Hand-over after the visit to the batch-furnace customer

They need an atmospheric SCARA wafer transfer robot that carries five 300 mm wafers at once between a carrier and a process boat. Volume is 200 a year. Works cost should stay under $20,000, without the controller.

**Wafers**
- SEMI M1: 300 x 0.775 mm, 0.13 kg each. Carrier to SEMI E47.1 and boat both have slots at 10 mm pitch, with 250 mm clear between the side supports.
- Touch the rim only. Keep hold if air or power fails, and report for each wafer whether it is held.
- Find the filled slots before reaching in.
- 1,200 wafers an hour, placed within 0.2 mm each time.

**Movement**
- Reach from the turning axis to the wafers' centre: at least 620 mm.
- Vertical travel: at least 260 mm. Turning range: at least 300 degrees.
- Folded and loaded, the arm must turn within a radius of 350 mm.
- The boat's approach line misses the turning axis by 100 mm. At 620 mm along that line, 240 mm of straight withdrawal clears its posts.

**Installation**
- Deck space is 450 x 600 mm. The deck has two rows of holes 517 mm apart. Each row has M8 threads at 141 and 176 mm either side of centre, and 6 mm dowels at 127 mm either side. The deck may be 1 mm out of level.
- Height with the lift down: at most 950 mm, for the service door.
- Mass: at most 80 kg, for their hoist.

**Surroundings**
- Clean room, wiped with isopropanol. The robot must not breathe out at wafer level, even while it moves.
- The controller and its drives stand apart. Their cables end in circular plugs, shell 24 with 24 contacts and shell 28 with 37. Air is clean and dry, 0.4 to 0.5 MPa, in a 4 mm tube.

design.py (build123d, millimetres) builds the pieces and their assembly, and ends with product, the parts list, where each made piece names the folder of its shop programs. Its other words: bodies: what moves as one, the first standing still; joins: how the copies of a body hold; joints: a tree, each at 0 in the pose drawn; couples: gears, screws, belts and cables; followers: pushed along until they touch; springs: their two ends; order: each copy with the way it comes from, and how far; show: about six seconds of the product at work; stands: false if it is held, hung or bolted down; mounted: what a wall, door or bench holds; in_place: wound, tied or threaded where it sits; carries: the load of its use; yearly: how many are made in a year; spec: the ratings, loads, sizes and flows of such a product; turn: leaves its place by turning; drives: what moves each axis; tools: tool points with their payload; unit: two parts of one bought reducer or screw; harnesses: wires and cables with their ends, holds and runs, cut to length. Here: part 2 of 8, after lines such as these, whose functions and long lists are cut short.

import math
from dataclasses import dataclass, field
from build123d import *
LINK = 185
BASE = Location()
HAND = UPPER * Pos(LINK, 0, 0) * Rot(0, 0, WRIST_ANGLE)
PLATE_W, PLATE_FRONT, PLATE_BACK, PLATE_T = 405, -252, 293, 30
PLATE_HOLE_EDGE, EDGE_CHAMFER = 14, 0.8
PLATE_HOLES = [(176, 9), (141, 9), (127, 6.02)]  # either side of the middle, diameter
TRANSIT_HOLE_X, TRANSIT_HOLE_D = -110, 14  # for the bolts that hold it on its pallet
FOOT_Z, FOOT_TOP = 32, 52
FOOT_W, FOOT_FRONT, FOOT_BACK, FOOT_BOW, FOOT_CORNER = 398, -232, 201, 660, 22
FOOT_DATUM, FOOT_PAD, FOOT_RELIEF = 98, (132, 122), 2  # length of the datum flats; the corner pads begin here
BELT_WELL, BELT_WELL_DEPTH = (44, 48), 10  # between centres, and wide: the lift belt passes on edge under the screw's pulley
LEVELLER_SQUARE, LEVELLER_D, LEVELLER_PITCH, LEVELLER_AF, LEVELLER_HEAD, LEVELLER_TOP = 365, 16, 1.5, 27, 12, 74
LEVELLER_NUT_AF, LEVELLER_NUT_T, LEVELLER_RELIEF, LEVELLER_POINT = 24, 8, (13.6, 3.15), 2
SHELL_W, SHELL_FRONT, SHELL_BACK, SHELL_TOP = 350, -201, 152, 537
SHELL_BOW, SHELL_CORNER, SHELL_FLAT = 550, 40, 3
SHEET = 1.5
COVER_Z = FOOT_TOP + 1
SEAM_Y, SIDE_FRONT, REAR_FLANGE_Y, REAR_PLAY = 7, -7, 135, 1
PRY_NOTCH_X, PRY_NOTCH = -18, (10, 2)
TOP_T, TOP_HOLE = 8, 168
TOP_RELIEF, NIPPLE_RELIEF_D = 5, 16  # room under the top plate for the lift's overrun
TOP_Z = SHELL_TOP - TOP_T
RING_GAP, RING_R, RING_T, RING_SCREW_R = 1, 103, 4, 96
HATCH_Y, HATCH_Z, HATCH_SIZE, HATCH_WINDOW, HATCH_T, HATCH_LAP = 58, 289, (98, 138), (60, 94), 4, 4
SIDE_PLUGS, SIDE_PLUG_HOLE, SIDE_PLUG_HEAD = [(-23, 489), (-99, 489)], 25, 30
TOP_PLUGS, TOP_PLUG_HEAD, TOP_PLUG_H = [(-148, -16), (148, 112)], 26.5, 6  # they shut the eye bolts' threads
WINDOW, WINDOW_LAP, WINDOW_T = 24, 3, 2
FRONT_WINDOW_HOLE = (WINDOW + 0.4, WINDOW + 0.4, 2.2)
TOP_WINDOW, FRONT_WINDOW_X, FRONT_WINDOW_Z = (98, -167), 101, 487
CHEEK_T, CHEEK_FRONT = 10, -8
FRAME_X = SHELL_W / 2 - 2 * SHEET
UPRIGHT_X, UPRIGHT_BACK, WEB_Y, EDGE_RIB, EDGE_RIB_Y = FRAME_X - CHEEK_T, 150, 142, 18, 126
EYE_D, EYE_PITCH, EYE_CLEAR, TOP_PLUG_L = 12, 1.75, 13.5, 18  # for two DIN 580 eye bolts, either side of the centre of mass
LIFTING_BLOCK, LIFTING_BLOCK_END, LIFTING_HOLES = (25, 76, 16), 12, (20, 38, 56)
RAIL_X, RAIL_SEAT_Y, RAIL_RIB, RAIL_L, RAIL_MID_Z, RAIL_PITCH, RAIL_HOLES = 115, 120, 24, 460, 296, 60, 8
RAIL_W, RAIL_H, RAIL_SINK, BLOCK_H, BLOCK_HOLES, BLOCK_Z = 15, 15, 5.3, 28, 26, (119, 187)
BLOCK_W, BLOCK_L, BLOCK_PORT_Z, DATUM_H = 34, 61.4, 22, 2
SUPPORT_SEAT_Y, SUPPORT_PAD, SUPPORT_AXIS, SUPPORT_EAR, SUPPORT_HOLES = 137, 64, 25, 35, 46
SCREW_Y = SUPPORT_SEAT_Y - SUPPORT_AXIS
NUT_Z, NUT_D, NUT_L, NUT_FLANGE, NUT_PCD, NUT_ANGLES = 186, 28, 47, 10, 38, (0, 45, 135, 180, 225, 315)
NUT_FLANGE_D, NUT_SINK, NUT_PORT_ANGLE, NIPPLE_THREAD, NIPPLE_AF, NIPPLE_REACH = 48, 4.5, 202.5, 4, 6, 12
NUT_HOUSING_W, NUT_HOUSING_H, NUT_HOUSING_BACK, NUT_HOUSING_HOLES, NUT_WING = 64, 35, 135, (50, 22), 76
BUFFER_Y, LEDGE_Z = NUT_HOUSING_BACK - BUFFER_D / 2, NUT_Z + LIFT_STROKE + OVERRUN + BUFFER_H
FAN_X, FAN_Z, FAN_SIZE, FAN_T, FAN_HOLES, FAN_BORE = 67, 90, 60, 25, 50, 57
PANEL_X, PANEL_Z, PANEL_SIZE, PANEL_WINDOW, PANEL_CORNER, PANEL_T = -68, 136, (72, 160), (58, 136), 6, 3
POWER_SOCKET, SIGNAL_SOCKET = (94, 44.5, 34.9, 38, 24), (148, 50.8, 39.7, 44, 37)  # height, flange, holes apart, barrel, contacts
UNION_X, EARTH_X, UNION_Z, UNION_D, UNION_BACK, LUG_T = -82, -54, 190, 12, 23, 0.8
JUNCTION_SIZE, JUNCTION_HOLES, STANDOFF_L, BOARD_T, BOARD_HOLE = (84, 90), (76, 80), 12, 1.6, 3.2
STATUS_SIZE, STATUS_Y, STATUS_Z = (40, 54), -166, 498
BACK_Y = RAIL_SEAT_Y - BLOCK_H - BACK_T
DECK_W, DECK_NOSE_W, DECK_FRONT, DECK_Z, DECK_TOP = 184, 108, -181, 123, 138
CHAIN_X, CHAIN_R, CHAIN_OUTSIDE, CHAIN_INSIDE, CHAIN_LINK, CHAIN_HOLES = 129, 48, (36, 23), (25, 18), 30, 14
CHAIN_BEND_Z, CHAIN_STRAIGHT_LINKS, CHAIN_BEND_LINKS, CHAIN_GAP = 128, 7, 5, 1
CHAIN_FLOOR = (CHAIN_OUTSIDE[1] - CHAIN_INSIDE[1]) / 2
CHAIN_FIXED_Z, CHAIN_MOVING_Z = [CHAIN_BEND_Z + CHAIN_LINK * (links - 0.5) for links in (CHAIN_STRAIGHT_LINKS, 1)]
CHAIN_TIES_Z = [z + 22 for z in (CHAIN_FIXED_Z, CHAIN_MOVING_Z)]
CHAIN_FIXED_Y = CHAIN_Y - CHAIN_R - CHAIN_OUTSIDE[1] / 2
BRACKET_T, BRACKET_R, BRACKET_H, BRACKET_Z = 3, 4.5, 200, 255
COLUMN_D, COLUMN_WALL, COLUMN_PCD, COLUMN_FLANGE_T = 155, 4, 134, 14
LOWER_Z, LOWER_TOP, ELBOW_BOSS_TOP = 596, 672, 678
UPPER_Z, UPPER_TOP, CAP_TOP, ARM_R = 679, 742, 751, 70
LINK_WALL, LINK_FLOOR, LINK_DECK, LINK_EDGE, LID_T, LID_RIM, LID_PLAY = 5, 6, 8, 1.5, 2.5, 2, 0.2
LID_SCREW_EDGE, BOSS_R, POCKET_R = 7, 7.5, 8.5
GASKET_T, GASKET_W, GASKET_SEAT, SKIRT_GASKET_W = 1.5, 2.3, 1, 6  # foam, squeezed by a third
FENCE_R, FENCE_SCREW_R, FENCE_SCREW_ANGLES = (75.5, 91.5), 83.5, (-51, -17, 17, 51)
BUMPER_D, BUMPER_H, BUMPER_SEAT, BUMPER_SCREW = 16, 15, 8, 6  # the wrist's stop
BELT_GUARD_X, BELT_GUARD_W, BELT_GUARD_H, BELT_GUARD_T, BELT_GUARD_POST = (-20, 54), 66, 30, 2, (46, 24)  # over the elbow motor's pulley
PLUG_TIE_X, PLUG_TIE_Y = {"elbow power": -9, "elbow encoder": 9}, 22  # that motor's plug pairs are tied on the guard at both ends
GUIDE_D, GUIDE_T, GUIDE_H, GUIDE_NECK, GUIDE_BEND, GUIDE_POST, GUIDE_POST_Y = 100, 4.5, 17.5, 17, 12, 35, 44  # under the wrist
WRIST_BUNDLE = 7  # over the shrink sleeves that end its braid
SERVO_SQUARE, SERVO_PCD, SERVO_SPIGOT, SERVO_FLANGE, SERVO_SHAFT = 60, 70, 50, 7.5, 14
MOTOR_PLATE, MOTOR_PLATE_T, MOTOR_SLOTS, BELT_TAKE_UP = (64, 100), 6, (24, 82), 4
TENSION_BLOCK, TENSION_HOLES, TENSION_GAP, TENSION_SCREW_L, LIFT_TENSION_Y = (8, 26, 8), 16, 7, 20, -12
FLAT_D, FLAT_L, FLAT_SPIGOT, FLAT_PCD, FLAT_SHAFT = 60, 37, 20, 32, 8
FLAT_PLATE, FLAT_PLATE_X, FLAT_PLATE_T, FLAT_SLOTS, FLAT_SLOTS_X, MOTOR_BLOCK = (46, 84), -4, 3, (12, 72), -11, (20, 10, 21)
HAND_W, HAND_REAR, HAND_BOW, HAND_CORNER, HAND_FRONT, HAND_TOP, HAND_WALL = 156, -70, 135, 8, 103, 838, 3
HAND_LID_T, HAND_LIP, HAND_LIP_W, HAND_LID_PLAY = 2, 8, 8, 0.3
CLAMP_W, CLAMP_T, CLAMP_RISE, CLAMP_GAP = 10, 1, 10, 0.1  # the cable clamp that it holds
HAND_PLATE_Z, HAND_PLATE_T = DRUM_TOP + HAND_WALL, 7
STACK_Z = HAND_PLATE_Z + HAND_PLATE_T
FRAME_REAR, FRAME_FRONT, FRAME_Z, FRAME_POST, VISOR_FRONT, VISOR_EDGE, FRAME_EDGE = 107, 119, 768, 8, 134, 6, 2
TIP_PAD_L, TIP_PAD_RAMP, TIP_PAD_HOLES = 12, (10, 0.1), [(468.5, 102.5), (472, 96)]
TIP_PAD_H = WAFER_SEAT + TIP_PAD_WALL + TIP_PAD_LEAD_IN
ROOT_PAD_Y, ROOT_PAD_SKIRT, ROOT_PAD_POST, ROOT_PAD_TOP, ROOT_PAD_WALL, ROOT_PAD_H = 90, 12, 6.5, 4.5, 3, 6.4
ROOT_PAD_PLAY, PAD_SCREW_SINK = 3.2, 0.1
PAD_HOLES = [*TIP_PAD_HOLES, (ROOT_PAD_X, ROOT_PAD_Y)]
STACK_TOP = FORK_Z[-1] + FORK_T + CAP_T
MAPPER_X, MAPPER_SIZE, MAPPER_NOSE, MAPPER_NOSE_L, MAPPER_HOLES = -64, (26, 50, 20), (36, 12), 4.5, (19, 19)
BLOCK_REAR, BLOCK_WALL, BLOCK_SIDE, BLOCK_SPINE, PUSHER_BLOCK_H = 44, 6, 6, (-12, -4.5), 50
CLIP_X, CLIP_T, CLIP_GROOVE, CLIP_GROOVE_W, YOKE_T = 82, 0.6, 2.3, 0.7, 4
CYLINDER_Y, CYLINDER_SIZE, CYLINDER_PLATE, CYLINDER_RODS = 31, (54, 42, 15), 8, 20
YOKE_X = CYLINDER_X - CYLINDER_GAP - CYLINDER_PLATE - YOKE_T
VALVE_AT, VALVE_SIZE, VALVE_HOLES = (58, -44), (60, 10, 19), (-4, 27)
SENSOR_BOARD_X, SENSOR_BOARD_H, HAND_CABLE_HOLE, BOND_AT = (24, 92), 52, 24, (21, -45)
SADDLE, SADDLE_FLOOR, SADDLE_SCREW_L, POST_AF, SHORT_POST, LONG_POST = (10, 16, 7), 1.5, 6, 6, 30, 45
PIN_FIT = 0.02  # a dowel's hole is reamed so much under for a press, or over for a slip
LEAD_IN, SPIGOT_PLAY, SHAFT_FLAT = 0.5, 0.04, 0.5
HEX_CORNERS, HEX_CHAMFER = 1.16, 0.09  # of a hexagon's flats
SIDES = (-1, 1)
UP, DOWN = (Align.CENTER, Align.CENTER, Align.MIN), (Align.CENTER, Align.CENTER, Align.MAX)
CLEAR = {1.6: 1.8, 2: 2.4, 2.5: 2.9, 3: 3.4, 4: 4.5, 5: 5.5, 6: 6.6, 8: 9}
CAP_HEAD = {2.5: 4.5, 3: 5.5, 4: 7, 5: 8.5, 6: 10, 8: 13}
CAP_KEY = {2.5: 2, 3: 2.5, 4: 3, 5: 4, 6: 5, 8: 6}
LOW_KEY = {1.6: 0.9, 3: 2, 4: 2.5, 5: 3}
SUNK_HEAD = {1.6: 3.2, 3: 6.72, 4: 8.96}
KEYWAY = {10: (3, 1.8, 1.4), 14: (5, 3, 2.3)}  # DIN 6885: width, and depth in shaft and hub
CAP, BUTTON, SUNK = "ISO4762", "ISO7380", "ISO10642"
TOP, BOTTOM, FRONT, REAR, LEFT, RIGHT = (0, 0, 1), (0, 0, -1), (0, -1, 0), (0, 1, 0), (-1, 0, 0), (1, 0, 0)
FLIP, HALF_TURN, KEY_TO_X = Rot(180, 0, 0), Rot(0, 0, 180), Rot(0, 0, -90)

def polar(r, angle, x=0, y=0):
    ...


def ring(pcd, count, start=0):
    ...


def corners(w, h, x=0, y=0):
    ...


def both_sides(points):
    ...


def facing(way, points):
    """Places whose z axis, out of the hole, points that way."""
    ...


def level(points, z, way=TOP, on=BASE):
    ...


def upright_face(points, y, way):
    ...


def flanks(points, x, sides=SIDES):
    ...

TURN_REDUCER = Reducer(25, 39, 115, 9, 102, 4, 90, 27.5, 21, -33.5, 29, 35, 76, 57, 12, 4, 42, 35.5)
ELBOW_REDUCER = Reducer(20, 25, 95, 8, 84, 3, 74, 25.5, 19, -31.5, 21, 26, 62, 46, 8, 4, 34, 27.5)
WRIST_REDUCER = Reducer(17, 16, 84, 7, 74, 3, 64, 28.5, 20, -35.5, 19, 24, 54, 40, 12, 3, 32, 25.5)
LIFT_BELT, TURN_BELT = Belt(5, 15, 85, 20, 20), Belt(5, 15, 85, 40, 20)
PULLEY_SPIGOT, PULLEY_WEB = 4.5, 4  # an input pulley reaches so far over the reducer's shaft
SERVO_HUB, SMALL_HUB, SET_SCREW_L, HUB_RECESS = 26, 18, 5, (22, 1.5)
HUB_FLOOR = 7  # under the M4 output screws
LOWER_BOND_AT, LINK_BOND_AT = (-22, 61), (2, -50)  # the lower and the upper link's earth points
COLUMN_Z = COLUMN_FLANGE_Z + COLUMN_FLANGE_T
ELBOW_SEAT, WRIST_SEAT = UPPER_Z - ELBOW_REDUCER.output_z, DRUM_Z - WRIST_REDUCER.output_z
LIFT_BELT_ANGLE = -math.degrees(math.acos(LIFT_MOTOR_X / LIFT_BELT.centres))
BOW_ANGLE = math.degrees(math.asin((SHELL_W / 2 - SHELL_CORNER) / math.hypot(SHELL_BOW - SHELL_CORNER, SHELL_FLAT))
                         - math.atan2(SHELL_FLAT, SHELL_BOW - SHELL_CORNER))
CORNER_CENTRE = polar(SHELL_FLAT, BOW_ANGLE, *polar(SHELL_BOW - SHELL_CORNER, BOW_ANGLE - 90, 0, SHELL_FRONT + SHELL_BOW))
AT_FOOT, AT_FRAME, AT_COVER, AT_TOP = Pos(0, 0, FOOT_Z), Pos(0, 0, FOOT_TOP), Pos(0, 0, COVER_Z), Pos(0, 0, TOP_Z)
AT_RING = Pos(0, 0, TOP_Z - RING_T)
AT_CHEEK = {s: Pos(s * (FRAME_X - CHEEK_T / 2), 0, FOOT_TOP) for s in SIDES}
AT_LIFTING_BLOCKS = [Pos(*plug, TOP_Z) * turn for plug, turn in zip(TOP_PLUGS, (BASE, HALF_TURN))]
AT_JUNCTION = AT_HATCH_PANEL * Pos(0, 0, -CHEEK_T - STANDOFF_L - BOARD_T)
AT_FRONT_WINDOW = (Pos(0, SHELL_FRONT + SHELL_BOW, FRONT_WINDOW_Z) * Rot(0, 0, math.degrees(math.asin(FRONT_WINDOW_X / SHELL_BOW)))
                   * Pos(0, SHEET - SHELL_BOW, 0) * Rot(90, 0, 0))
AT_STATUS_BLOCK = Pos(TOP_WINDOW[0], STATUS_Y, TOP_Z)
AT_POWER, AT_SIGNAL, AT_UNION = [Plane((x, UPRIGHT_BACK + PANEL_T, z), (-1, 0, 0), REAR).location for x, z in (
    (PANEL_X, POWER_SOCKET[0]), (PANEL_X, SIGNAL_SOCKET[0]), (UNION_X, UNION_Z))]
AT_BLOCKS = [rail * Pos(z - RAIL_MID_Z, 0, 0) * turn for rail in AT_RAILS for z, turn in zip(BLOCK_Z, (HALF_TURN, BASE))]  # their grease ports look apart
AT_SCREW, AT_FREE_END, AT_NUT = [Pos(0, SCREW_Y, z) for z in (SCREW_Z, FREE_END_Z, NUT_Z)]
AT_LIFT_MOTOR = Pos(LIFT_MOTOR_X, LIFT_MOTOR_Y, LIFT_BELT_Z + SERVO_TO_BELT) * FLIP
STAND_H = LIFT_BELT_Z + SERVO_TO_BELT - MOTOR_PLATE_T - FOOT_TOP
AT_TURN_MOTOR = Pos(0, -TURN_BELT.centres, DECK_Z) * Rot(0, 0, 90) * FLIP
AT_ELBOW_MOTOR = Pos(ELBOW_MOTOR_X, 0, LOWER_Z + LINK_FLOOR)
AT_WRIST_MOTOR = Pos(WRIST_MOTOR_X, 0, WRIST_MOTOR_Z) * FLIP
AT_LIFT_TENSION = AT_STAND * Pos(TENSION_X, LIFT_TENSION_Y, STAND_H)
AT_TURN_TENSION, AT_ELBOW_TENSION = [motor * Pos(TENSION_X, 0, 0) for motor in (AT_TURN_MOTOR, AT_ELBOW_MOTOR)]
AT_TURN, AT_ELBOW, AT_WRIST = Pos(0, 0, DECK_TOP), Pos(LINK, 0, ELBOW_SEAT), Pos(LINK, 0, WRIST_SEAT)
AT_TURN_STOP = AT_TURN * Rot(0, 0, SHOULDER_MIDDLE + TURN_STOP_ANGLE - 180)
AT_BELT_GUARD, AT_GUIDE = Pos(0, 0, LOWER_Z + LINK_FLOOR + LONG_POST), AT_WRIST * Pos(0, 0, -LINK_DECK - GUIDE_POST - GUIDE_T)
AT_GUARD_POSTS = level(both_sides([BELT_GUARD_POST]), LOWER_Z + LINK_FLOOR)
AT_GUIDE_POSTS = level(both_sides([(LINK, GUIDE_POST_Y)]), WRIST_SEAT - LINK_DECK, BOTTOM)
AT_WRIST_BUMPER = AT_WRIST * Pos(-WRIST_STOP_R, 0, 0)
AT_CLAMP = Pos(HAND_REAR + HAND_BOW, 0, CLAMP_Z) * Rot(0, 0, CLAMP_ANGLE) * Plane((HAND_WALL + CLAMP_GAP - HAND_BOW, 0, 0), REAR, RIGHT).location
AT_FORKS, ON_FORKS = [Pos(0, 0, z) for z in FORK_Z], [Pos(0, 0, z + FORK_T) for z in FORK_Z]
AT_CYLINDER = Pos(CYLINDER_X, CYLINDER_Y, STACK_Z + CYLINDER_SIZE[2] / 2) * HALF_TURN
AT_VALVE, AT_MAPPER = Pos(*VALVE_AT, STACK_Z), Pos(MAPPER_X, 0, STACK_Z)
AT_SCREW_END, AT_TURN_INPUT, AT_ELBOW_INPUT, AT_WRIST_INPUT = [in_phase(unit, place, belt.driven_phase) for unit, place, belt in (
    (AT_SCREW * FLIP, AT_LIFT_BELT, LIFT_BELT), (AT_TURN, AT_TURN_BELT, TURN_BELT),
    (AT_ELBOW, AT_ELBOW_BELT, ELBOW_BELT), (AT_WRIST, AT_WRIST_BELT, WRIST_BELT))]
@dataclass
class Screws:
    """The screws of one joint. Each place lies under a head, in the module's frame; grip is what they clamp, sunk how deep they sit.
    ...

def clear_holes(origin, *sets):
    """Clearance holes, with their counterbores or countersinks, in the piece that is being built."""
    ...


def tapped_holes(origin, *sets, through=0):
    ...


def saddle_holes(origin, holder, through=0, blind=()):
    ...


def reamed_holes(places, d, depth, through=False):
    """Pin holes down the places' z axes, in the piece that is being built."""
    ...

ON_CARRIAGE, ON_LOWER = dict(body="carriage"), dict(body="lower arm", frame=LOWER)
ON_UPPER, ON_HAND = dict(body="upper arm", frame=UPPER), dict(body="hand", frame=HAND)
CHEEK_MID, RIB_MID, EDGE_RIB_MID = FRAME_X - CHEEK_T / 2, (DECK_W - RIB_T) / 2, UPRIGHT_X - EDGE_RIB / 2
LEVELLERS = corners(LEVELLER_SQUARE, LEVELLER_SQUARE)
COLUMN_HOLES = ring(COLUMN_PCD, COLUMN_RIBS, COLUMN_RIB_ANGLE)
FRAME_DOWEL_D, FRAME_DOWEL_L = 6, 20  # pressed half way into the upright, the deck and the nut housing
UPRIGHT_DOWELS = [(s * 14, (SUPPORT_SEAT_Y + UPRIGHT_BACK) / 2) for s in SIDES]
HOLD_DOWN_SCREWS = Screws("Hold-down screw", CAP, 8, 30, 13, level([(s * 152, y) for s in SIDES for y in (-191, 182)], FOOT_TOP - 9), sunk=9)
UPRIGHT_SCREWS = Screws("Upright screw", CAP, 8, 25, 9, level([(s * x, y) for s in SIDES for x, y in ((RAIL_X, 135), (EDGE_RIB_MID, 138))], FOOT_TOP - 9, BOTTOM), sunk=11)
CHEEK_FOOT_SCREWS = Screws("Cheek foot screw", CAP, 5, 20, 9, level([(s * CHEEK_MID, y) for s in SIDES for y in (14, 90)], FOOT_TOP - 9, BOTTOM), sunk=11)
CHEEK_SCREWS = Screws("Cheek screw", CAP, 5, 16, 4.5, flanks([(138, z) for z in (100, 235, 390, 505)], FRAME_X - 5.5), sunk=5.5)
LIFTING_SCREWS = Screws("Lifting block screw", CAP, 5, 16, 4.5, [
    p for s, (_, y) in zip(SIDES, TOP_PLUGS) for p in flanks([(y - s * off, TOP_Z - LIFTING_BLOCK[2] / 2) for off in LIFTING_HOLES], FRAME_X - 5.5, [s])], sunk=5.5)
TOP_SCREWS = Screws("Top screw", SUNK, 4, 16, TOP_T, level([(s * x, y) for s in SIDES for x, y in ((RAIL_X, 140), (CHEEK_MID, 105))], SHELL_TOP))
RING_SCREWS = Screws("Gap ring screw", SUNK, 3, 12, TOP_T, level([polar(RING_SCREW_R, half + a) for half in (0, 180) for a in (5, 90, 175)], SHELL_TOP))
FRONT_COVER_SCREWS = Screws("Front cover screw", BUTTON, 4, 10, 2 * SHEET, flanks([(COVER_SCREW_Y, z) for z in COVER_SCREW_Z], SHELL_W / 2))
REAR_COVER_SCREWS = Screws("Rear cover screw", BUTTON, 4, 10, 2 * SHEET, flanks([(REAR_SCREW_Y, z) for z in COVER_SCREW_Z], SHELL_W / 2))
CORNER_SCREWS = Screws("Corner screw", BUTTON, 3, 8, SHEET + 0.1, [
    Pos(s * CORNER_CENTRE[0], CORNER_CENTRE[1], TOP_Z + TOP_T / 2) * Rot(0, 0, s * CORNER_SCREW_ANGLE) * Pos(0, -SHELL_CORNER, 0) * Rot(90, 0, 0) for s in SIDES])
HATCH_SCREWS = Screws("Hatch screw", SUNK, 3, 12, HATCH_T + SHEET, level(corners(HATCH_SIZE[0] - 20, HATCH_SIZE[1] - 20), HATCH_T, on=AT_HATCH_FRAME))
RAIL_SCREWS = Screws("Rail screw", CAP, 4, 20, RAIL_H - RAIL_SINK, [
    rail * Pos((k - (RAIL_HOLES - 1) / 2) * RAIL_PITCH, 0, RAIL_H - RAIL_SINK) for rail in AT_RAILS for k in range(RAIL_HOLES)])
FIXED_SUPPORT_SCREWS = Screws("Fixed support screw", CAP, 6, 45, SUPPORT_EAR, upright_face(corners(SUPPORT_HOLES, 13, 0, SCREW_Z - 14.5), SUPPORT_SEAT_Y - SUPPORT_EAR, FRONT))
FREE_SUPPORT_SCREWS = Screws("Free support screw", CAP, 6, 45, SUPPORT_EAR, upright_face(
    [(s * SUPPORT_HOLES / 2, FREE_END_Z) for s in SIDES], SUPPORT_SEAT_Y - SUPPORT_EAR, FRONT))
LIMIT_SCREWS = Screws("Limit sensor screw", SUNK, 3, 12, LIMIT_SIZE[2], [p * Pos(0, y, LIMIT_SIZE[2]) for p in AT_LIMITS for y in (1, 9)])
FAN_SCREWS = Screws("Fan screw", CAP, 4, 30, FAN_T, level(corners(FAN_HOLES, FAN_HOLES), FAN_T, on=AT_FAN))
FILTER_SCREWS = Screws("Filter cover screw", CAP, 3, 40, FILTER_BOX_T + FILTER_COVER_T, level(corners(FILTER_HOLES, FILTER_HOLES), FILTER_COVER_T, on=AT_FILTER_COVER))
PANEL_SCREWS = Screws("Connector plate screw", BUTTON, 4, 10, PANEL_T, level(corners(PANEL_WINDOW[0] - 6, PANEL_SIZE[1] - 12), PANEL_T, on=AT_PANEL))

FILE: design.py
SOCKET_SCREWS = Screws("Socket screw", BUTTON, 3, 6, 3, [
    p for at, socket in ((AT_POWER, POWER_SOCKET), (AT_SIGNAL, SIGNAL_SOCKET)) for p in level(corners(socket[2], socket[2]), 3, on=at)])
EARTH_SCREWS = Screws("Earth screw", BUTTON, 4, 12, 0, upright_face([(EARTH_X, UNION_Z)], UPRIGHT_BACK + PANEL_T, REAR))
JUNCTION_SCREWS = Screws("Junction board screw", BUTTON, 3, 20, BOARD_T + STANDOFF_L, level(corners(*JUNCTION_HOLES), 0, BOTTOM, AT_JUNCTION))
STATUS_BLOCK_SCREWS = Screws("Status block screw", CAP, 3, 16, 12, level([(s * 16, 7) for s in SIDES], -12, BOTTOM, AT_STATUS_BLOCK))
STATUS_SCREWS = Screws("Status board screw", BUTTON, 3, 8, BOARD_T, upright_face([(TOP_WINDOW[0] + s * 9, TOP_Z - 8) for s in SIDES], STATUS_Y - BOARD_T, FRONT))
CHAIN_BRACKET_SCREWS = Screws("Chain bracket screw", CAP, 4, 10, BRACKET_T, facing((-1, 0, 0), [(UPRIGHT_X - BRACKET_T, 10, BRACKET_Z + z) for z in (-80, 0, 80)]))
CHAIN_SCREWS = Screws("Chain screw", BUTTON, 3, 6, CHAIN_FLOOR, upright_face(
    [(CHAIN_X + s * CHAIN_HOLES / 2, CHAIN_FIXED_Z) for s in SIDES], CHAIN_FIXED_Y + CHAIN_FLOOR, REAR))

CHAIN_END_SCREWS = Screws("Chain end screw", BUTTON, 3, 10, CHAIN_FLOOR + CHAIN_GAP, upright_face(
    [(CHAIN_X + s * CHAIN_HOLES / 2, CHAIN_MOVING_Z) for s in SIDES], BACK_Y - CHAIN_FLOOR - CHAIN_GAP, FRONT), **ON_CARRIAGE)
BLOCK_SCREWS = Screws("Block screw", CAP, 4, 12, 7.5, [
    p for block in AT_BLOCKS for p in level(corners(BLOCK_HOLES, BLOCK_HOLES), BLOCK_H + 7.5, on=block)], sunk=4.5, **ON_CARRIAGE)
NUT_SCREWS = Screws("Ball nut screw", CAP, 4, 16, NUT_FLANGE - NUT_SINK, level(
    [polar(NUT_PCD / 2, a) for a in NUT_ANGLES], NUT_FLANGE - NUT_SINK, on=AT_NUT), sunk=NUT_SINK, **ON_CARRIAGE)
NUT_HOUSING_SCREWS = Screws("Nut housing screw", CAP, 5, 16, 6.5, upright_face(
    corners(*NUT_HOUSING_HOLES, 0, NUT_Z - NUT_HOUSING_H / 2), BACK_Y + 5.5, FRONT), sunk=5.5, **ON_CARRIAGE)
DECK_SCREWS = Screws("Deck screw", CAP, 6, 20, 5.5, upright_face([(x, (DECK_Z + DECK_TOP) / 2) for x in (-76, -52, 52, 76)], BACK_Y + 5.5, REAR), sunk=6.5, **ON_CARRIAGE)
RIB_BACK_SCREWS = Screws("Rib back screw", CAP, 6, 20, 5.5, upright_face([(s * RIB_MID, z) for s in SIDES for z in (163, 205)], BACK_Y + 5.5, REAR), sunk=6.5, **ON_CARRIAGE)
RIB_DECK_SCREWS = Screws("Rib deck screw", CAP, 6, 20, 8.5, level([(s * RIB_MID, y) for s in SIDES for y in (-38, 30)], DECK_TOP - 8.5, BOTTOM), sunk=6.5, **ON_CARRIAGE)


def servo_screws(name, motor, block, length, grip, **on):
    """The motor on its plate, and the plate and its tension block on what carries them."""
    return (Screws(f"{name} motor screw", CAP, 5, 14, SERVO_FLANGE, level(ring(SERVO_PCD, 4, 45), -SERVO_FLANGE, BOTTOM, motor),
                   washer=f"{name} motor washer", **on),
            Screws(f"{name} plate screw", CAP, 5, length, grip, level(corners(*MOTOR_SLOTS), MOTOR_PLATE_T, on=motor) if grip == MOTOR_PLATE_T
                   else level(corners(*MOTOR_SLOTS), 0, BOTTOM, motor), washer=f"{name} plate washer", **on),
            Screws(f"{name} tensioner screw", CAP, 3, 12, TENSION_BLOCK[2], level(both_sides([(0, TENSION_HOLES / 2)]), TENSION_BLOCK[2], on=block), **on))


def reducer_screws(name, reducer, seat, rotor, floor, fixed, turning):
    """The flange on its seat, the arm on the output, and the pulley on the input."""
    d = reducer.output_screw
    return (Screws(f"{name} reducer screw", CAP, reducer.flange_screw, 16 if reducer.size > 17 else 12, reducer.flange_t,
                   level(ring(reducer.flange_pcd, 12, 15), reducer.flange_t, on=seat), **fixed),
            Screws(f"{name} output screw", CAP, d, 12 if d == 4 else 10, floor,
                   level(reducer.output_holes, seat.position.Z + reducer.output_z + floor), **turning),
            Screws(f"{name} input screw", BUTTON, 3, 8, PULLEY_WEB, level(ring(reducer.input_pcd, 6), reducer.input_z - PULLEY_WEB, BOTTOM, rotor),
                   **{**fixed, "body": f"{name.lower()} input"}))


LIFT_MOTOR_SCREWS, LIFT_PLATE_SCREWS, LIFT_TENSIONER_SCREWS = servo_screws("Lift", AT_LIFT_MOTOR, AT_LIFT_TENSION, 50, MOTOR_PLATE_T + STAND_H)
TURN_MOTOR_SCREWS, TURN_PLATE_SCREWS, TURN_TENSIONER_SCREWS = servo_screws("Turn", AT_TURN_MOTOR, AT_TURN_TENSION, 16, MOTOR_PLATE_T, **ON_CARRIAGE)
ELBOW_MOTOR_SCREWS, ELBOW_PLATE_SCREWS, ELBOW_TENSIONER_SCREWS = servo_screws("Elbow", AT_ELBOW_MOTOR, AT_ELBOW_TENSION, 16, MOTOR_PLATE_T, **ON_LOWER)
TURN_REDUCER_SCREWS, TURN_OUTPUT_SCREWS, TURN_INPUT_SCREWS = reducer_screws(
    "Turn", TURN_REDUCER, AT_TURN, AT_TURN_INPUT, HUB_FLOOR, ON_CARRIAGE, ON_LOWER)
ELBOW_REDUCER_SCREWS, ELBOW_OUTPUT_SCREWS, ELBOW_INPUT_SCREWS = reducer_screws(
    "Elbow", ELBOW_REDUCER, AT_ELBOW, AT_ELBOW_INPUT, HUB_FLOOR, ON_LOWER, ON_UPPER)
WRIST_REDUCER_SCREWS, WRIST_OUTPUT_SCREWS, WRIST_INPUT_SCREWS = reducer_screws(
    "Wrist", WRIST_REDUCER, AT_WRIST, AT_WRIST_INPUT, LINK_FLOOR, ON_UPPER, ON_HAND)
FENCE_SCREWS = Screws("Stop fence screw", CAP, 6, 16, 5.5, level([polar(FENCE_SCREW_R, a) for a in FENCE_SCREW_ANGLES], 5.5, on=AT_TURN_STOP), sunk=6.5, **ON_CARRIAGE)
BELT_GUARD_SCREWS = Screws("Belt guard screw", BUTTON, 3, 6, BELT_GUARD_T, [p * Pos(0, 0, LONG_POST + BELT_GUARD_T) for p in AT_GUARD_POSTS], **ON_LOWER)
GUIDE_SCREWS = Screws("Cable guide screw", BUTTON, 3, 10, GUIDE_T, [p * Pos(0, 0, GUIDE_POST + GUIDE_T) for p in AT_GUIDE_POSTS], washer="Cable guide washer", **ON_UPPER)
BUMPER_SCREWS = Screws("Bumper screw", CAP, BUMPER_SCREW, 16, BUMPER_SEAT, [AT_WRIST_BUMPER * Pos(0, 0, BUMPER_SEAT)], **ON_UPPER)
WRIST_MOTOR_SCREWS = Screws("Wrist motor screw", SUNK, 3, 6, FLAT_PLATE_T, level(ring(FLAT_PCD, 4, 45), FLAT_PLATE_T, on=AT_WRIST_MOTOR), **ON_UPPER)
WRIST_PLATE_SCREWS = Screws("Wrist plate screw", CAP, 3, 30, FLAT_PLATE_T + MOTOR_BLOCK[2], level(corners(*FLAT_SLOTS, FLAT_SLOTS_X), 0, BOTTOM, AT_WRIST_MOTOR),
                            washer="Wrist plate washer", **ON_UPPER)

LID_HOLES = both_sides([(27, 69.5), (102, 45), polar(COLUMN_D / 2 - LID_SCREW_EDGE, 130)])
LOWER_COVER_HOLES = both_sides([(135, 65), polar(ARM_R - LID_SCREW_EDGE, 40, LINK)])
UPPER_COVER_HOLES = both_sides([(90, ARM_R - LID_SCREW_EDGE), (LINK - 20, ARM_R - LID_SCREW_EDGE), polar(ARM_R - LID_SCREW_EDGE, 35, LINK)])
CAP_HOLES = [polar(ARM_R - LID_SCREW_EDGE, a) for a in (82, 180, 278)]
COLUMN_FOOT_SCREWS = Screws("Column foot screw", CAP, 6, 20, 7.5, level(COLUMN_HOLES, COLUMN_Z - 7.5, BOTTOM), sunk=6.5, **ON_LOWER)
COLUMN_HEAD_SCREWS = Screws("Column head screw", CAP, 6, 16, LINK_FLOOR, level(COLUMN_HOLES, LOWER_Z + LINK_FLOOR), **ON_LOWER)
LINK_LID_SCREWS = Screws("Link lid screw", SUNK, 3, 8, LID_T, level(LID_HOLES, LOWER_TOP), **ON_LOWER)
LOWER_COVER_SCREWS = Screws("Lower cover screw", SUNK, 3, 8, LID_T, level(LOWER_COVER_HOLES, LOWER_Z, BOTTOM), **ON_LOWER)
UPPER_COVER_SCREWS = Screws("Upper cover screw", SUNK, 3, 8, LID_T, level(UPPER_COVER_HOLES, UPPER_Z, BOTTOM), **ON_UPPER)
CAP_SCREWS = Screws("Elbow cap screw", SUNK, 3, 8, LID_T, level(CAP_HOLES, CAP_TOP), **ON_UPPER)

HAND_SCREWS = Screws("Hand screw", CAP, 5, 18, HAND_WALL + HAND_PLATE_T, level(both_sides([polar(58, 78), polar(58, 130)]), STACK_Z), **ON_HAND)
HAND_LID_SCREWS = Screws("Hand lid screw", SUNK, 3, 8, HAND_WALL, [
    p for s in SIDES for p in upright_face([(10, HAND_TOP - HAND_LID_T - HAND_LIP / 2 - 0.5)], s * HAND_W / 2, (0, s, 0))], **ON_HAND)
CLAMP_SCREWS = Screws("Cable clamp screw", BUTTON, 3, 10, HAND_WALL + CLAMP_GAP + 2 * CLAMP_T, [AT_CLAMP * Pos(0, 0, -HAND_WALL - CLAMP_GAP) * FLIP], **ON_HAND)
HAND_FRAME_SCREWS = Screws("Hand frame screw", SUNK, 3, 12, HAND_PLATE_Z - FRAME_Z, level(both_sides([((FRAME_REAR + FRAME_FRONT) / 2, 40)]), FRAME_Z, BOTTOM), **ON_HAND)
STACK_SCREWS = Screws("Stack screw", SUNK, 4, 55, STACK_TOP - STACK_Z, level(both_sides([(102, 57), (145, 57)]), STACK_TOP), **ON_HAND)
HORN_SCREWS = Screws("Horn screw", CAP, 3, 55, STACK_TOP - STACK_Z, level(both_sides([(192, 74), (202, 74)]), STACK_TOP), **ON_HAND)
TIP_PAD_SCREWS, ROOT_PAD_SCREWS = PAD_SCREWS = [
    Screws(f"{name} pad screw", SUNK, 1.6, length, high - PAD_SCREW_SINK, [p for top in ON_FORKS for p in level(both_sides(holes), high - PAD_SCREW_SINK, on=top)],
           sunk=PAD_SCREW_SINK, **ON_HAND) for name, length, high, holes in (("Tip", 3, TIP_PAD_H, TIP_PAD_HOLES), ("Root", 8, ROOT_PAD_H, PAD_HOLES[-1:]))]
PUSHER_BLOCK_SCREWS = Screws("Pusher block screw", SUNK, 3, 16, HAND_PLATE_T, level([(x, sum(BLOCK_SPINE) / 2) for x in (49, 90)], HAND_PLATE_Z, BOTTOM), **ON_HAND)
CYLINDER_SCREWS = Screws("Cylinder screw", CAP, 3, 20, CYLINDER_SIZE[2], level([(-8, 0), (-44, 0)], CYLINDER_SIZE[2] / 2, on=AT_CYLINDER), **ON_HAND)
YOKE_SCREWS = Screws("Yoke screw", BUTTON, 3, 10, YOKE_T, facing(
    (-1, 0, 0), [(YOKE_X, CYLINDER_Y + s * 16, STACK_Z + CYLINDER_SIZE[2] / 2) for s in SIDES]), body="yoke", frame=HAND)
VALVE_SCREWS = Screws("Valve screw", CAP, 3, 25, VALVE_SIZE[2], level([(x, 0) for x in VALVE_HOLES], VALVE_SIZE[2], on=AT_VALVE), **ON_HAND)
MAPPER_SCREWS = Screws("Mapping sensor screw", CAP, 3, 25, MAPPER_SIZE[2], level(both_sides([MAPPER_HOLES]), MAPPER_SIZE[2], on=AT_MAPPER), **ON_HAND)
BOND_SCREWS = Screws("Bonding screw", BUTTON, 3, 6, LUG_T, level([BOND_AT], STACK_Z + LUG_T), **ON_HAND)
LOWER_BOND_SCREWS = Screws("Lower bonding screw", BUTTON, 3, 6, LUG_T, level([LOWER_BOND_AT], LOWER_Z + LINK_FLOOR + LUG_T), **ON_LOWER)
LINK_BOND_SCREWS = Screws("Link bonding screw", BUTTON, 3, 6, LUG_T, level([LINK_BOND_AT], UPPER_Z + HUB_FLOOR + LUG_T), **ON_UPPER)
SENSOR_BOARD_SCREWS = Screws("Sensor board screw", BUTTON, 3, 8, BOARD_T, upright_face([(55, STACK_Z + 13.5), (88, STACK_Z + 43.5)], BLOCK_SPINE[0] - BOARD_T, FRONT), **ON_HAND)


@dataclass
class Tie:
    """A cable tie on its saddle, which is screwed to a face of its holder, or to a post on it. bundle: the diameter of what it holds."""
    name: str
    holder: str
    at: tuple
    up: tuple
    along: tuple
    bundle: float
    post: float = 0
    body: str = "base"
    frame: Location = field(default_factory=Location)

    def __post_init__(self):
        self.seat = Plane(self.at, self.along, self.up).location
        self.saddle = self.frame * self.seat * Pos(0, 0, self.post)


TIES = [
    Tie("sockets", "Foot", (-62, 96, FOOT_TOP), TOP, FRONT, 7, SHORT_POST),
    Tie("belt", "Foot", (-68, 18, FOOT_TOP), TOP, FRONT, 11, SHORT_POST),
    Tie("stand", "Foot", (-80, 49, FOOT_TOP), TOP, polar(1, -42), 8.5, SHORT_POST),
    Tie("lift motor", "Foot", (-98, -68, FOOT_TOP), TOP, polar(1, 205), 5.5, LONG_POST),
    Tie("floor left", "Foot", (-15, -65, FOOT_TOP), TOP, RIGHT, 10),
    Tie("floor right", "Foot", (62, -72, FOOT_TOP), TOP, polar(1, -15), 10),
    Tie("floor rear", "Foot", (-113, 84, FOOT_TOP), TOP, LEFT, 7.5),
    *[Tie(f"bracket {end}", "Chain bracket", (104, CHAIN_FIXED_Y - BRACKET_T, BRACKET_Z + s * 72), FRONT, TOP, 10, SHORT_POST) for s, end in zip(SIDES, ("low", "high"))],
    Tie("chain in", "Chain bracket", (CHAIN_X, CHAIN_FIXED_Y, CHAIN_TIES_Z[0]), REAR, TOP, 10),
    Tie("arm line", "Left cheek", (-UPRIGHT_X, 56, 182), RIGHT, TOP, 8.5),
    Tie("controller line", "Left cheek", (-UPRIGHT_X, 82, 182), RIGHT, TOP, 5.5),
    Tie("cheek rear", "Left cheek", (-UPRIGHT_X, 112, 315), RIGHT, TOP, 3),
    Tie("cheek front", "Left cheek", (-UPRIGHT_X, 4, 430), RIGHT, TOP, 2),
    *[Tie(f"pad {side}", "Upright", (s * 22, SUPPORT_SEAT_Y, 95), FRONT, RIGHT, 3) for s, side in zip(SIDES, ("left", "right"))],
    *[Tie(f"web {k + 1}", "Upright", (87, WEB_Y, 165 + 145 * k), FRONT, TOP, 2) for k in range(3)],
    *[Tie(f"top {k + 1}", "Top plate", (x, y, TOP_Z), BOTTOM, way, 2) for k, (x, y, way) in enumerate(((-140, -55, FRONT), (-100, -168, RIGHT), (35, -182, RIGHT)))],
    Tie("chain out", "Carriage back", (CHAIN_X, BACK_Y, CHAIN_TIES_Z[1]), FRONT, TOP, 10, **ON_CARRIAGE),
    Tie("deck edge", "Carriage deck", (DECK_W / 2, 14, (DECK_Z + DECK_TOP) / 2), RIGHT, TOP, 10, **ON_CARRIAGE),
    Tie("turn", "Carriage deck", (57, 0, DECK_Z), BOTTOM, polar(1, 8), 9, LONG_POST, **ON_CARRIAGE),
    Tie("under deck", "Carriage deck", (72, -44, DECK_Z), BOTTOM, FRONT, 5, **ON_CARRIAGE),
    Tie("turn motor", "Carriage deck", (DECK_NOSE_W / 2, -127, (DECK_Z + DECK_TOP) / 2), RIGHT, TOP, 5, **ON_CARRIAGE),
    Tie("shoulder", "Lower link", (-38, 36, LOWER_Z + LINK_FLOOR), TOP, polar(1, 65), 9, SHORT_POST, **ON_LOWER),
    Tie("elbow motor", "Lower link", (-38, -36, LOWER_Z + LINK_FLOOR), TOP, polar(1, -65), 5, SHORT_POST, **ON_LOWER),
    *[Tie(f"{plug} {way}", "Belt guard", (x, s * PLUG_TIE_Y, AT_BELT_GUARD.position.Z + BELT_GUARD_T), TOP, FRONT, 4, **ON_LOWER)
      for plug, x in PLUG_TIE_X.items() for s, way in zip(SIDES, ("out", "in"))],
    Tie("lower link", "Lower link", (70, 42, LOWER_Z + LINK_FLOOR), TOP, RIGHT, 7, **ON_LOWER),
    Tie("elbow", "Upper link", (-34, 0, UPPER_Z + HUB_FLOOR), TOP, polar(1, 160), 7, SHORT_POST, **ON_UPPER),
    Tie("upper link", "Upper link", (-12, 49, UPPER_Z + HUB_FLOOR), TOP, RIGHT, 6, **ON_UPPER),
    Tie("wrist belt", "Upper link", (95, 0, WRIST_SEAT - LINK_DECK), BOTTOM, polar(1, -20), 6, SHORT_POST, **ON_UPPER),
    Tie("wrist", "Hand plate", (0, -61, STACK_Z), TOP, polar(1, 20), WRIST_BUNDLE, SHORT_POST, **ON_HAND),
    Tie("mapper lead", "Hand plate", (-12, -22, STACK_Z), TOP, RIGHT, 2, **ON_HAND),
    *[Tie(f"hand {side}", "Hand plate", (-10, s * 52, STACK_Z), TOP, RIGHT, 6, **ON_HAND) for s, side in zip(SIDES, ("right", "left"))],
]
POSTS = {length: [tie for tie in TIES if tie.post == length] for length in (SHORT_POST, LONG_POST)}


def make_screw(standard, d, length):
    with BuildPart() as screw:
        Cylinder(d / 2, length, align=DOWN)
        chamfer(screw.edges().sort_by(Axis.Z)[0], d / 10)
        if standard == CAP:
            Cylinder(CAP_HEAD[d] / 2, d, align=UP)
            chamfer(screw.edges().sort_by(Axis.Z)[-1], d / 12)
        elif standard == SUNK:
            Cone(d / 2, SUNK_HEAD[d] / 2, (SUNK_HEAD[d] - d) / 2, align=DOWN)
        else:
            with BuildSketch(Plane.XZ):
                with BuildLine():
                    Polyline((0.4 * d, 0.55 * d), (0, 0.55 * d), (0, 0), (0.95 * d, 0), (0.95 * d, 0.08 * d))
                    RadiusArc((0.4 * d, 0.55 * d), (0.95 * d, 0.08 * d), 1.2 * d)
                make_face()
            revolve(axis=Axis.Z)
        with BuildSketch(Plane.XY.offset({CAP: d, BUTTON: 0.55 * d, SUNK: 0}[standard])):
            RegularPolygon((CAP_KEY if standard == CAP else LOW_KEY)[d] / 2, 6, major_radius=False)
        extrude(amount=-0.45 * d, mode=Mode.SUBTRACT)
    return screw.part


def make_set_screw(d, length):
    with BuildPart() as screw:
        Cylinder(d / 2, length, align=DOWN)
        with BuildSketch():
            RegularPolygon(d / 4, 6, major_radius=False)
        extrude(amount=-2, mode=Mode.SUBTRACT)
    return screw.part


def set_screw_place(pulley, belt, bore):
    """It bears on a keyed shaft's side, or on a plain one's flat."""
    return pulley * Pos(0, bore / 2 - SHAFT_FLAT * (bore not in KEYWAY) + SET_SCREW_L, belt.hub / 2) * Rot(-90, 0, 0)


def make_pin(d, length):
    with BuildPart() as pin:
        Cylinder(d / 2, length, align=UP)
        chamfer(pin.edges().filter_by(GeomType.CIRCLE), d / 10)
    return pin.part


def make_sleeve(outside, inside, length, align=UP):
    with BuildPart() as sleeve:
        Cylinder(outside / 2, length, align=align)
        Hole(inside / 2)
    return sleeve.part


def kinks(sketch):
    """The vertices at which a sketch's outline has a corner."""
    def tangents(vertex):
        return [e.tangent_at(t) for e in sketch.edges() for t in (0, 1) if (e.position_at(t) - Vector(vertex)).length < 1e-4]
    return [v for v in sketch.vertices() if abs(Vector.dot(*tangents(v)[:2])) < 0.995]


def with_bosses(outline, holes, wider=0, radius=BOSS_R):
    """A pocket's outline that leaves a boss at each hole, with room for the cutter in its corners."""
    with BuildSketch() as pocket:
        add(outline)
        with Locations(*holes):
            Circle(radius - wider, mode=Mode.SUBTRACT)
        fillet(kinks(pocket), POCKET_R + wider)
    return pocket.sketch


# ---------------------------------------------------------------- Mounting plate and foot
def make_mounting_plate():
    with BuildPart() as plate:
        with Locations((0, (PLATE_FRONT + PLATE_BACK) / 2)):
            Box(PLATE_W, PLATE_BACK - PLATE_FRONT, PLATE_T, align=UP)
        chamfer(plate.edges().group_by(Axis.Z)[-1], EDGE_CHAMFER)
        for side, y in ((1, PLATE_FRONT + PLATE_HOLE_EDGE), (-1, PLATE_BACK - PLATE_HOLE_EDGE)):
            for x, d in PLATE_HOLES:  # the host's bolts and dowels
                with Locations((-x, y), (x, y)):
                    Hole(d / 2)
            with Locations((side * TRANSIT_HOLE_X, y)):
                Hole(TRANSIT_HOLE_D / 2)
        tapped_holes(BASE, HOLD_DOWN_SCREWS)
    return plate.part


def belt_well():
    with BuildSketch() as well:
        with Locations(polar(BELT_WELL[0] / 2, LIFT_BELT_ANGLE, 0, SCREW_Y)):
            SlotCenterToCenter(*BELT_WELL, rotation=LIFT_BELT_ANGLE)
    return well.sketch

def make_foot():
    thick = FOOT_TOP - FOOT_Z
    with BuildPart() as foot:
        with BuildSketch() as plan:
            with Locations((0, FOOT_FRONT + FOOT_BOW)):
                Circle(FOOT_BOW)
            with Locations((0, FOOT_BACK)):
                Rectangle(FOOT_W, FOOT_BOW, align=(Align.CENTER, Align.MAX), mode=Mode.INTERSECT)
            fillet(kinks(plan), FOOT_CORNER)
            with Locations((0, FOOT_FRONT + FOOT_BOW - math.sqrt(FOOT_BOW ** 2 - FOOT_DATUM ** 2 / 4))):  # datum flats, front and sides
                Rectangle(FOOT_W, FOOT_CORNER, align=(Align.CENTER, Align.MAX), mode=Mode.SUBTRACT)
            with Locations(*[(s * (FOOT_W / 2 + 10 - FOOT_RELIEF), 0) for s in SIDES]):
                SlotOverall(FOOT_DATUM + 12, 20, rotation=90, mode=Mode.SUBTRACT)
        extrude(amount=thick)
        Box(2 * FOOT_PAD[0], 2 * FOOT_W, FOOT_RELIEF, align=UP, mode=Mode.SUBTRACT)  # leaves four corner pads
        Box(2 * FOOT_W, 2 * FOOT_PAD[1], FOOT_RELIEF, align=UP, mode=Mode.SUBTRACT)
        extrude(Pos(0, 0, thick) * belt_well(), amount=-BELT_WELL_DEPTH, mode=Mode.SUBTRACT)
        with Locations(*LEVELLERS):
            Hole(LEVELLER_D / 2)
        clear_holes(AT_FOOT, HOLD_DOWN_SCREWS, UPRIGHT_SCREWS, CHEEK_FOOT_SCREWS)
        tapped_holes(AT_FOOT, LIFT_PLATE_SCREWS, through=thick)
        reamed_holes(level(UPRIGHT_DOWELS, thick), FRAME_DOWEL_D + PIN_FIT, thick, through=True)
        saddle_holes(AT_FOOT, "Foot")
    return foot.part


def hexagon(flats, height):
    """A hexagon with its corners turned off at both ends."""
    with BuildPart() as head:
        Cylinder(HEX_CORNERS * flats / 2, height, align=UP)
        chamfer(head.edges().filter_by(GeomType.CIRCLE), HEX_CHAMFER * flats)
        with BuildSketch():
            RegularPolygon(flats / 2, 6, major_radius=False)
        extrude(amount=height, mode=Mode.INTERSECT)
    return head.part


def make_leveller():
    shank = LEVELLER_TOP - LEVELLER_HEAD - PLATE_T
    with BuildPart() as leveller:
        with BuildSketch(Plane.XZ):  # a flat point, M16 x 1.5 and its relief
            r, neck, thread_end = LEVELLER_D / 2, LEVELLER_RELIEF[0] / 2, shank - LEVELLER_RELIEF[1]
            Polygon((0, 0), (r - LEVELLER_POINT, 0), (r, LEVELLER_POINT), (r, thread_end), (neck, thread_end), (neck, shank), (0, shank), align=None)
        revolve(axis=Axis.Z)
        with Locations((0, 0, shank)):
            add(hexagon(LEVELLER_AF, LEVELLER_HEAD))
    return leveller.part


def make_leveller_nut():
    with BuildPart() as nut:
        add(hexagon(LEVELLER_NUT_AF, LEVELLER_NUT_T))
        Hole(LEVELLER_D / 2)
    return nut.part


# ---------------------------------------------------------------- Frame
UPRIGHT_RIBS = sorted([(0, SUPPORT_PAD, SUPPORT_SEAT_Y), *[(s * x, w, y) for s in SIDES for x, w, y in (
    (RAIL_X, RAIL_RIB, RAIL_SEAT_Y), (EDGE_RIB_MID, EDGE_RIB, EDGE_RIB_Y))]])  # middle, width, face
CHEEK_WINDOWS = [(66, 126, (100, 84)), (HATCH_Y, HATCH_Z, HATCH_WINDOW), (66, 435, (100, 136))]


def make_upright():
    with BuildPart() as upright:
        with BuildSketch():  # a web with seats for the screw's supports, the rails and the cheeks
            for x, width, y in [(0, 2 * UPRIGHT_X, WEB_Y), *UPRIGHT_RIBS]:
                with Locations((x, y)):
                    Rectangle(width, UPRIGHT_BACK - y, align=(Align.CENTER, Align.MIN))
            with Locations((-RAIL_X - RAIL_W / 2, RAIL_SEAT_Y)):  # the left rail is set against this shoulder
                Rectangle((RAIL_RIB - RAIL_W) / 2, DATUM_H, align=Align.MAX)
        extrude(amount=TOP_Z - FOOT_TOP)
        with BuildSketch(Plane.XZ.offset(-WEB_Y)):  # the channels beside the screw end in two ledges, which the upper buffers meet
            channel = RAIL_X - (RAIL_RIB + SUPPORT_PAD) / 2
            with Locations(*[(s * (SUPPORT_PAD + channel) / 2, LEDGE_Z - FOOT_TOP - 2 * POCKET_R) for s in SIDES]):
                Rectangle(channel, TOP_Z - LEDGE_Z + 2 * POCKET_R, align=(Align.CENTER, Align.MIN))
                RectangleRounded(channel, 4 * POCKET_R, POCKET_R, mode=Mode.SUBTRACT)
        extrude(amount=WEB_Y - RAIL_SEAT_Y + DATUM_H)
        with Locations((0, SUPPORT_SEAT_Y)):
            Box(2 * SUPPORT_PAD, SUPPORT_SEAT_Y, LEDGE_Z - FOOT_TOP, align=(Align.CENTER, Align.MAX, Align.MIN), mode=Mode.SUBTRACT)
        with BuildSketch(Plane.XZ.offset(-WEB_Y)):
            with Locations((FAN_X, FAN_Z - FOOT_TOP)):
                Circle(FAN_BORE / 2)
            with Locations((PANEL_X, PANEL_Z - FOOT_TOP)):
                RectangleRounded(*PANEL_WINDOW, PANEL_CORNER)
        extrude(amount=WEB_Y - UPRIGHT_BACK, mode=Mode.SUBTRACT)
        tapped_holes(AT_FRAME, UPRIGHT_SCREWS, CHEEK_SCREWS, TOP_SCREWS, RAIL_SCREWS)
        tapped_holes(AT_FRAME, FIXED_SUPPORT_SCREWS, FREE_SUPPORT_SCREWS, FILTER_SCREWS, through=UPRIGHT_BACK - SUPPORT_SEAT_Y)
        tapped_holes(AT_FRAME, LIMIT_SCREWS, FAN_SCREWS, PANEL_SCREWS, through=UPRIGHT_BACK - WEB_Y)
        reamed_holes(level(UPRIGHT_DOWELS, 0, BOTTOM), FRAME_DOWEL_D - PIN_FIT, FRAME_DOWEL_L / 2)
        saddle_holes(AT_FRAME, "Upright", through=UPRIGHT_BACK - SUPPORT_SEAT_Y)
    return upright.part


def make_cheek(side):
    at = AT_CHEEK[side]
    with BuildPart() as cheek:
        with BuildSketch(Plane.YZ):
            with Locations((CHEEK_FRONT, 0)):
                Rectangle(UPRIGHT_BACK - CHEEK_FRONT, TOP_Z - FOOT_TOP, align=Align.MIN)
            for y, z, size in CHEEK_WINDOWS:
                with Locations((y, z - FOOT_TOP)):
                    RectangleRounded(*size, 12, mode=Mode.SUBTRACT)
        extrude(amount=CHEEK_T / 2, both=True)
        clear_holes(at, CHEEK_SCREWS, LIFTING_SCREWS)
        tapped_holes(at, CHEEK_FOOT_SCREWS, TOP_SCREWS)
        tapped_holes(at, FRONT_COVER_SCREWS, REAR_COVER_SCREWS, *((CHAIN_BRACKET_SCREWS,) if side > 0 else (HATCH_SCREWS, JUNCTION_SCREWS)), through=CHEEK_T)
        if side < 0:
            saddle_holes(at, "Left cheek", through=CHEEK_T)
    return cheek.part


def make_left_cheek():
    return make_cheek(-1)


def make_right_cheek():
    return make_cheek(1)


def make_lifting_block():
    with BuildPart() as block:
        with Locations((-UPRIGHT_X - TOP_PLUGS[0][0], -LIFTING_BLOCK_END)):
            Box(*LIFTING_BLOCK, align=(Align.MIN, Align.MIN, Align.MAX))
        Hole(EYE_D / 2)
        tapped_holes(AT_LIFTING_BLOCKS[0], LIFTING_SCREWS)
    return block.part


# ---------------------------------------------------------------- Shell
def shell_plan(inset, back):
    """The shell's outline so far in: a bowed front, a short flat, round corners and straight sides."""
    bow, corner, half = SHELL_BOW - inset, SHELL_CORNER - inset, SHELL_W / 2 - inset
    bow_end, corner_start = polar(bow, BOW_ANGLE - 90, 0, SHELL_FRONT + SHELL_BOW), polar(corner, BOW_ANGLE - 90, *CORNER_CENTRE)
    with BuildSketch() as plan:
        with BuildLine():
            Line(bow_end, corner_start)
            RadiusArc(corner_start, (half, CORNER_CENTRE[1]), -corner)
            Line((half, CORNER_CENTRE[1]), (half, back))
            mirror(about=Plane.YZ)
            ThreePointArc((-bow_end[0], bow_end[1]), (0, SHELL_FRONT + inset), bow_end)
            Line((-half, back), (half, back))
        make_face()
    return plan.sketch


def make_top_plate():
    with BuildPart() as plate:
        with BuildSketch():
            add(shell_plan(SHEET + 0.1, UPRIGHT_BACK))
            with Locations(*[(s * (FRAME_X + 10), SIDE_FRONT - 6) for s in SIDES]):  # the side panels lie in here
                RectangleRounded(20, SHELL_W, 6, align=(Align.CENTER, Align.MIN), mode=Mode.SUBTRACT)
            Circle(TOP_HOLE / 2, mode=Mode.SUBTRACT)
            with Locations(*TOP_PLUGS):
                Circle(EYE_CLEAR / 2, mode=Mode.SUBTRACT)
            with Locations(TOP_WINDOW):
                RectangleRounded(WINDOW - 2 * WINDOW_LAP, WINDOW - 2 * WINDOW_LAP, 3, mode=Mode.SUBTRACT)
        extrude(amount=TOP_T)
        with BuildSketch(Plane.XY.offset(TOP_T)):
            with Locations(TOP_WINDOW):
                RectangleRounded(WINDOW + 0.2, WINDOW + 0.2, 2.1)
        extrude(amount=-WINDOW_T, mode=Mode.SUBTRACT)
        with BuildSketch():  # over the turn motor and the upper blocks' nipples
            with Locations(Pos(0, -TURN_BELT.centres) * Rot(0, 0, 90)):
                add(motor_window())
            with Locations(*[(s * RAIL_X, RAIL_SEAT_Y - BLOCK_PORT_Z) for s in SIDES]):
                Circle(NIPPLE_RELIEF_D / 2)
        extrude(amount=TOP_RELIEF, mode=Mode.SUBTRACT)
        clear_holes(AT_TOP, TOP_SCREWS, RING_SCREWS)
        tapped_holes(AT_TOP, CORNER_SCREWS, STATUS_BLOCK_SCREWS)
        saddle_holes(AT_TOP, "Top plate")
    return plate.part


def make_gap_ring_half():
    with BuildPart() as half:
        with BuildSketch():
            Circle(RING_R)
            Circle(COLUMN_D / 2 + RING_GAP, mode=Mode.SUBTRACT)
            with Locations((0, 0.1)):
                Rectangle(3 * RING_R, 2 * RING_R, align=(Align.CENTER, Align.MAX), mode=Mode.SUBTRACT)
        extrude(amount=RING_T)
        tapped_holes(AT_RING, RING_SCREWS, through=RING_T)
    return half.part


def make_front_cover():
    with BuildPart() as cover:
        with BuildSketch():
            add(shell_plan(0, SEAM_Y))
            add(shell_plan(SHEET, SEAM_Y + 1), mode=Mode.SUBTRACT)
        extrude(amount=SHELL_TOP - COVER_Z)
        with Locations(*[AT_COVER.inverse() * p for p in flanks(SIDE_PLUGS, SHELL_W / 2, [-1])]):
            Cylinder(SIDE_PLUG_HOLE / 2, SHEET, align=DOWN, mode=Mode.SUBTRACT)
        with BuildSketch(AT_COVER.inverse() * AT_FRONT_WINDOW):
            RectangleRounded(*FRONT_WINDOW_HOLE)
        extrude(amount=2 * SHEET, both=True, mode=Mode.SUBTRACT)
        with Locations((PRY_NOTCH_X, SHELL_FRONT)):  # a blade lifts the cover off its gasket here
            Box(PRY_NOTCH[0], 4 * SHEET, PRY_NOTCH[1], align=UP, mode=Mode.SUBTRACT)
        with Locations(*CORNER_SCREWS.seen_from(AT_COVER)):
            Cylinder(CLEAR[3] / 2, 4 * SHEET, mode=Mode.SUBTRACT)
        clear_holes(AT_COVER, FRONT_COVER_SCREWS)
    return cover.part


def make_skirt_gasket():
    """It shuts the gap under the front cover, so that the fan draws its air from the arm and the column's gap."""
    with BuildPart() as gasket:
        with BuildSketch():
            add(shell_plan(-0.5, CHEEK_FRONT - 1))
            add(shell_plan(SKIRT_GASKET_W - 0.5, CHEEK_FRONT), mode=Mode.SUBTRACT)
        extrude(amount=GASKET_T)
    return gasket.part
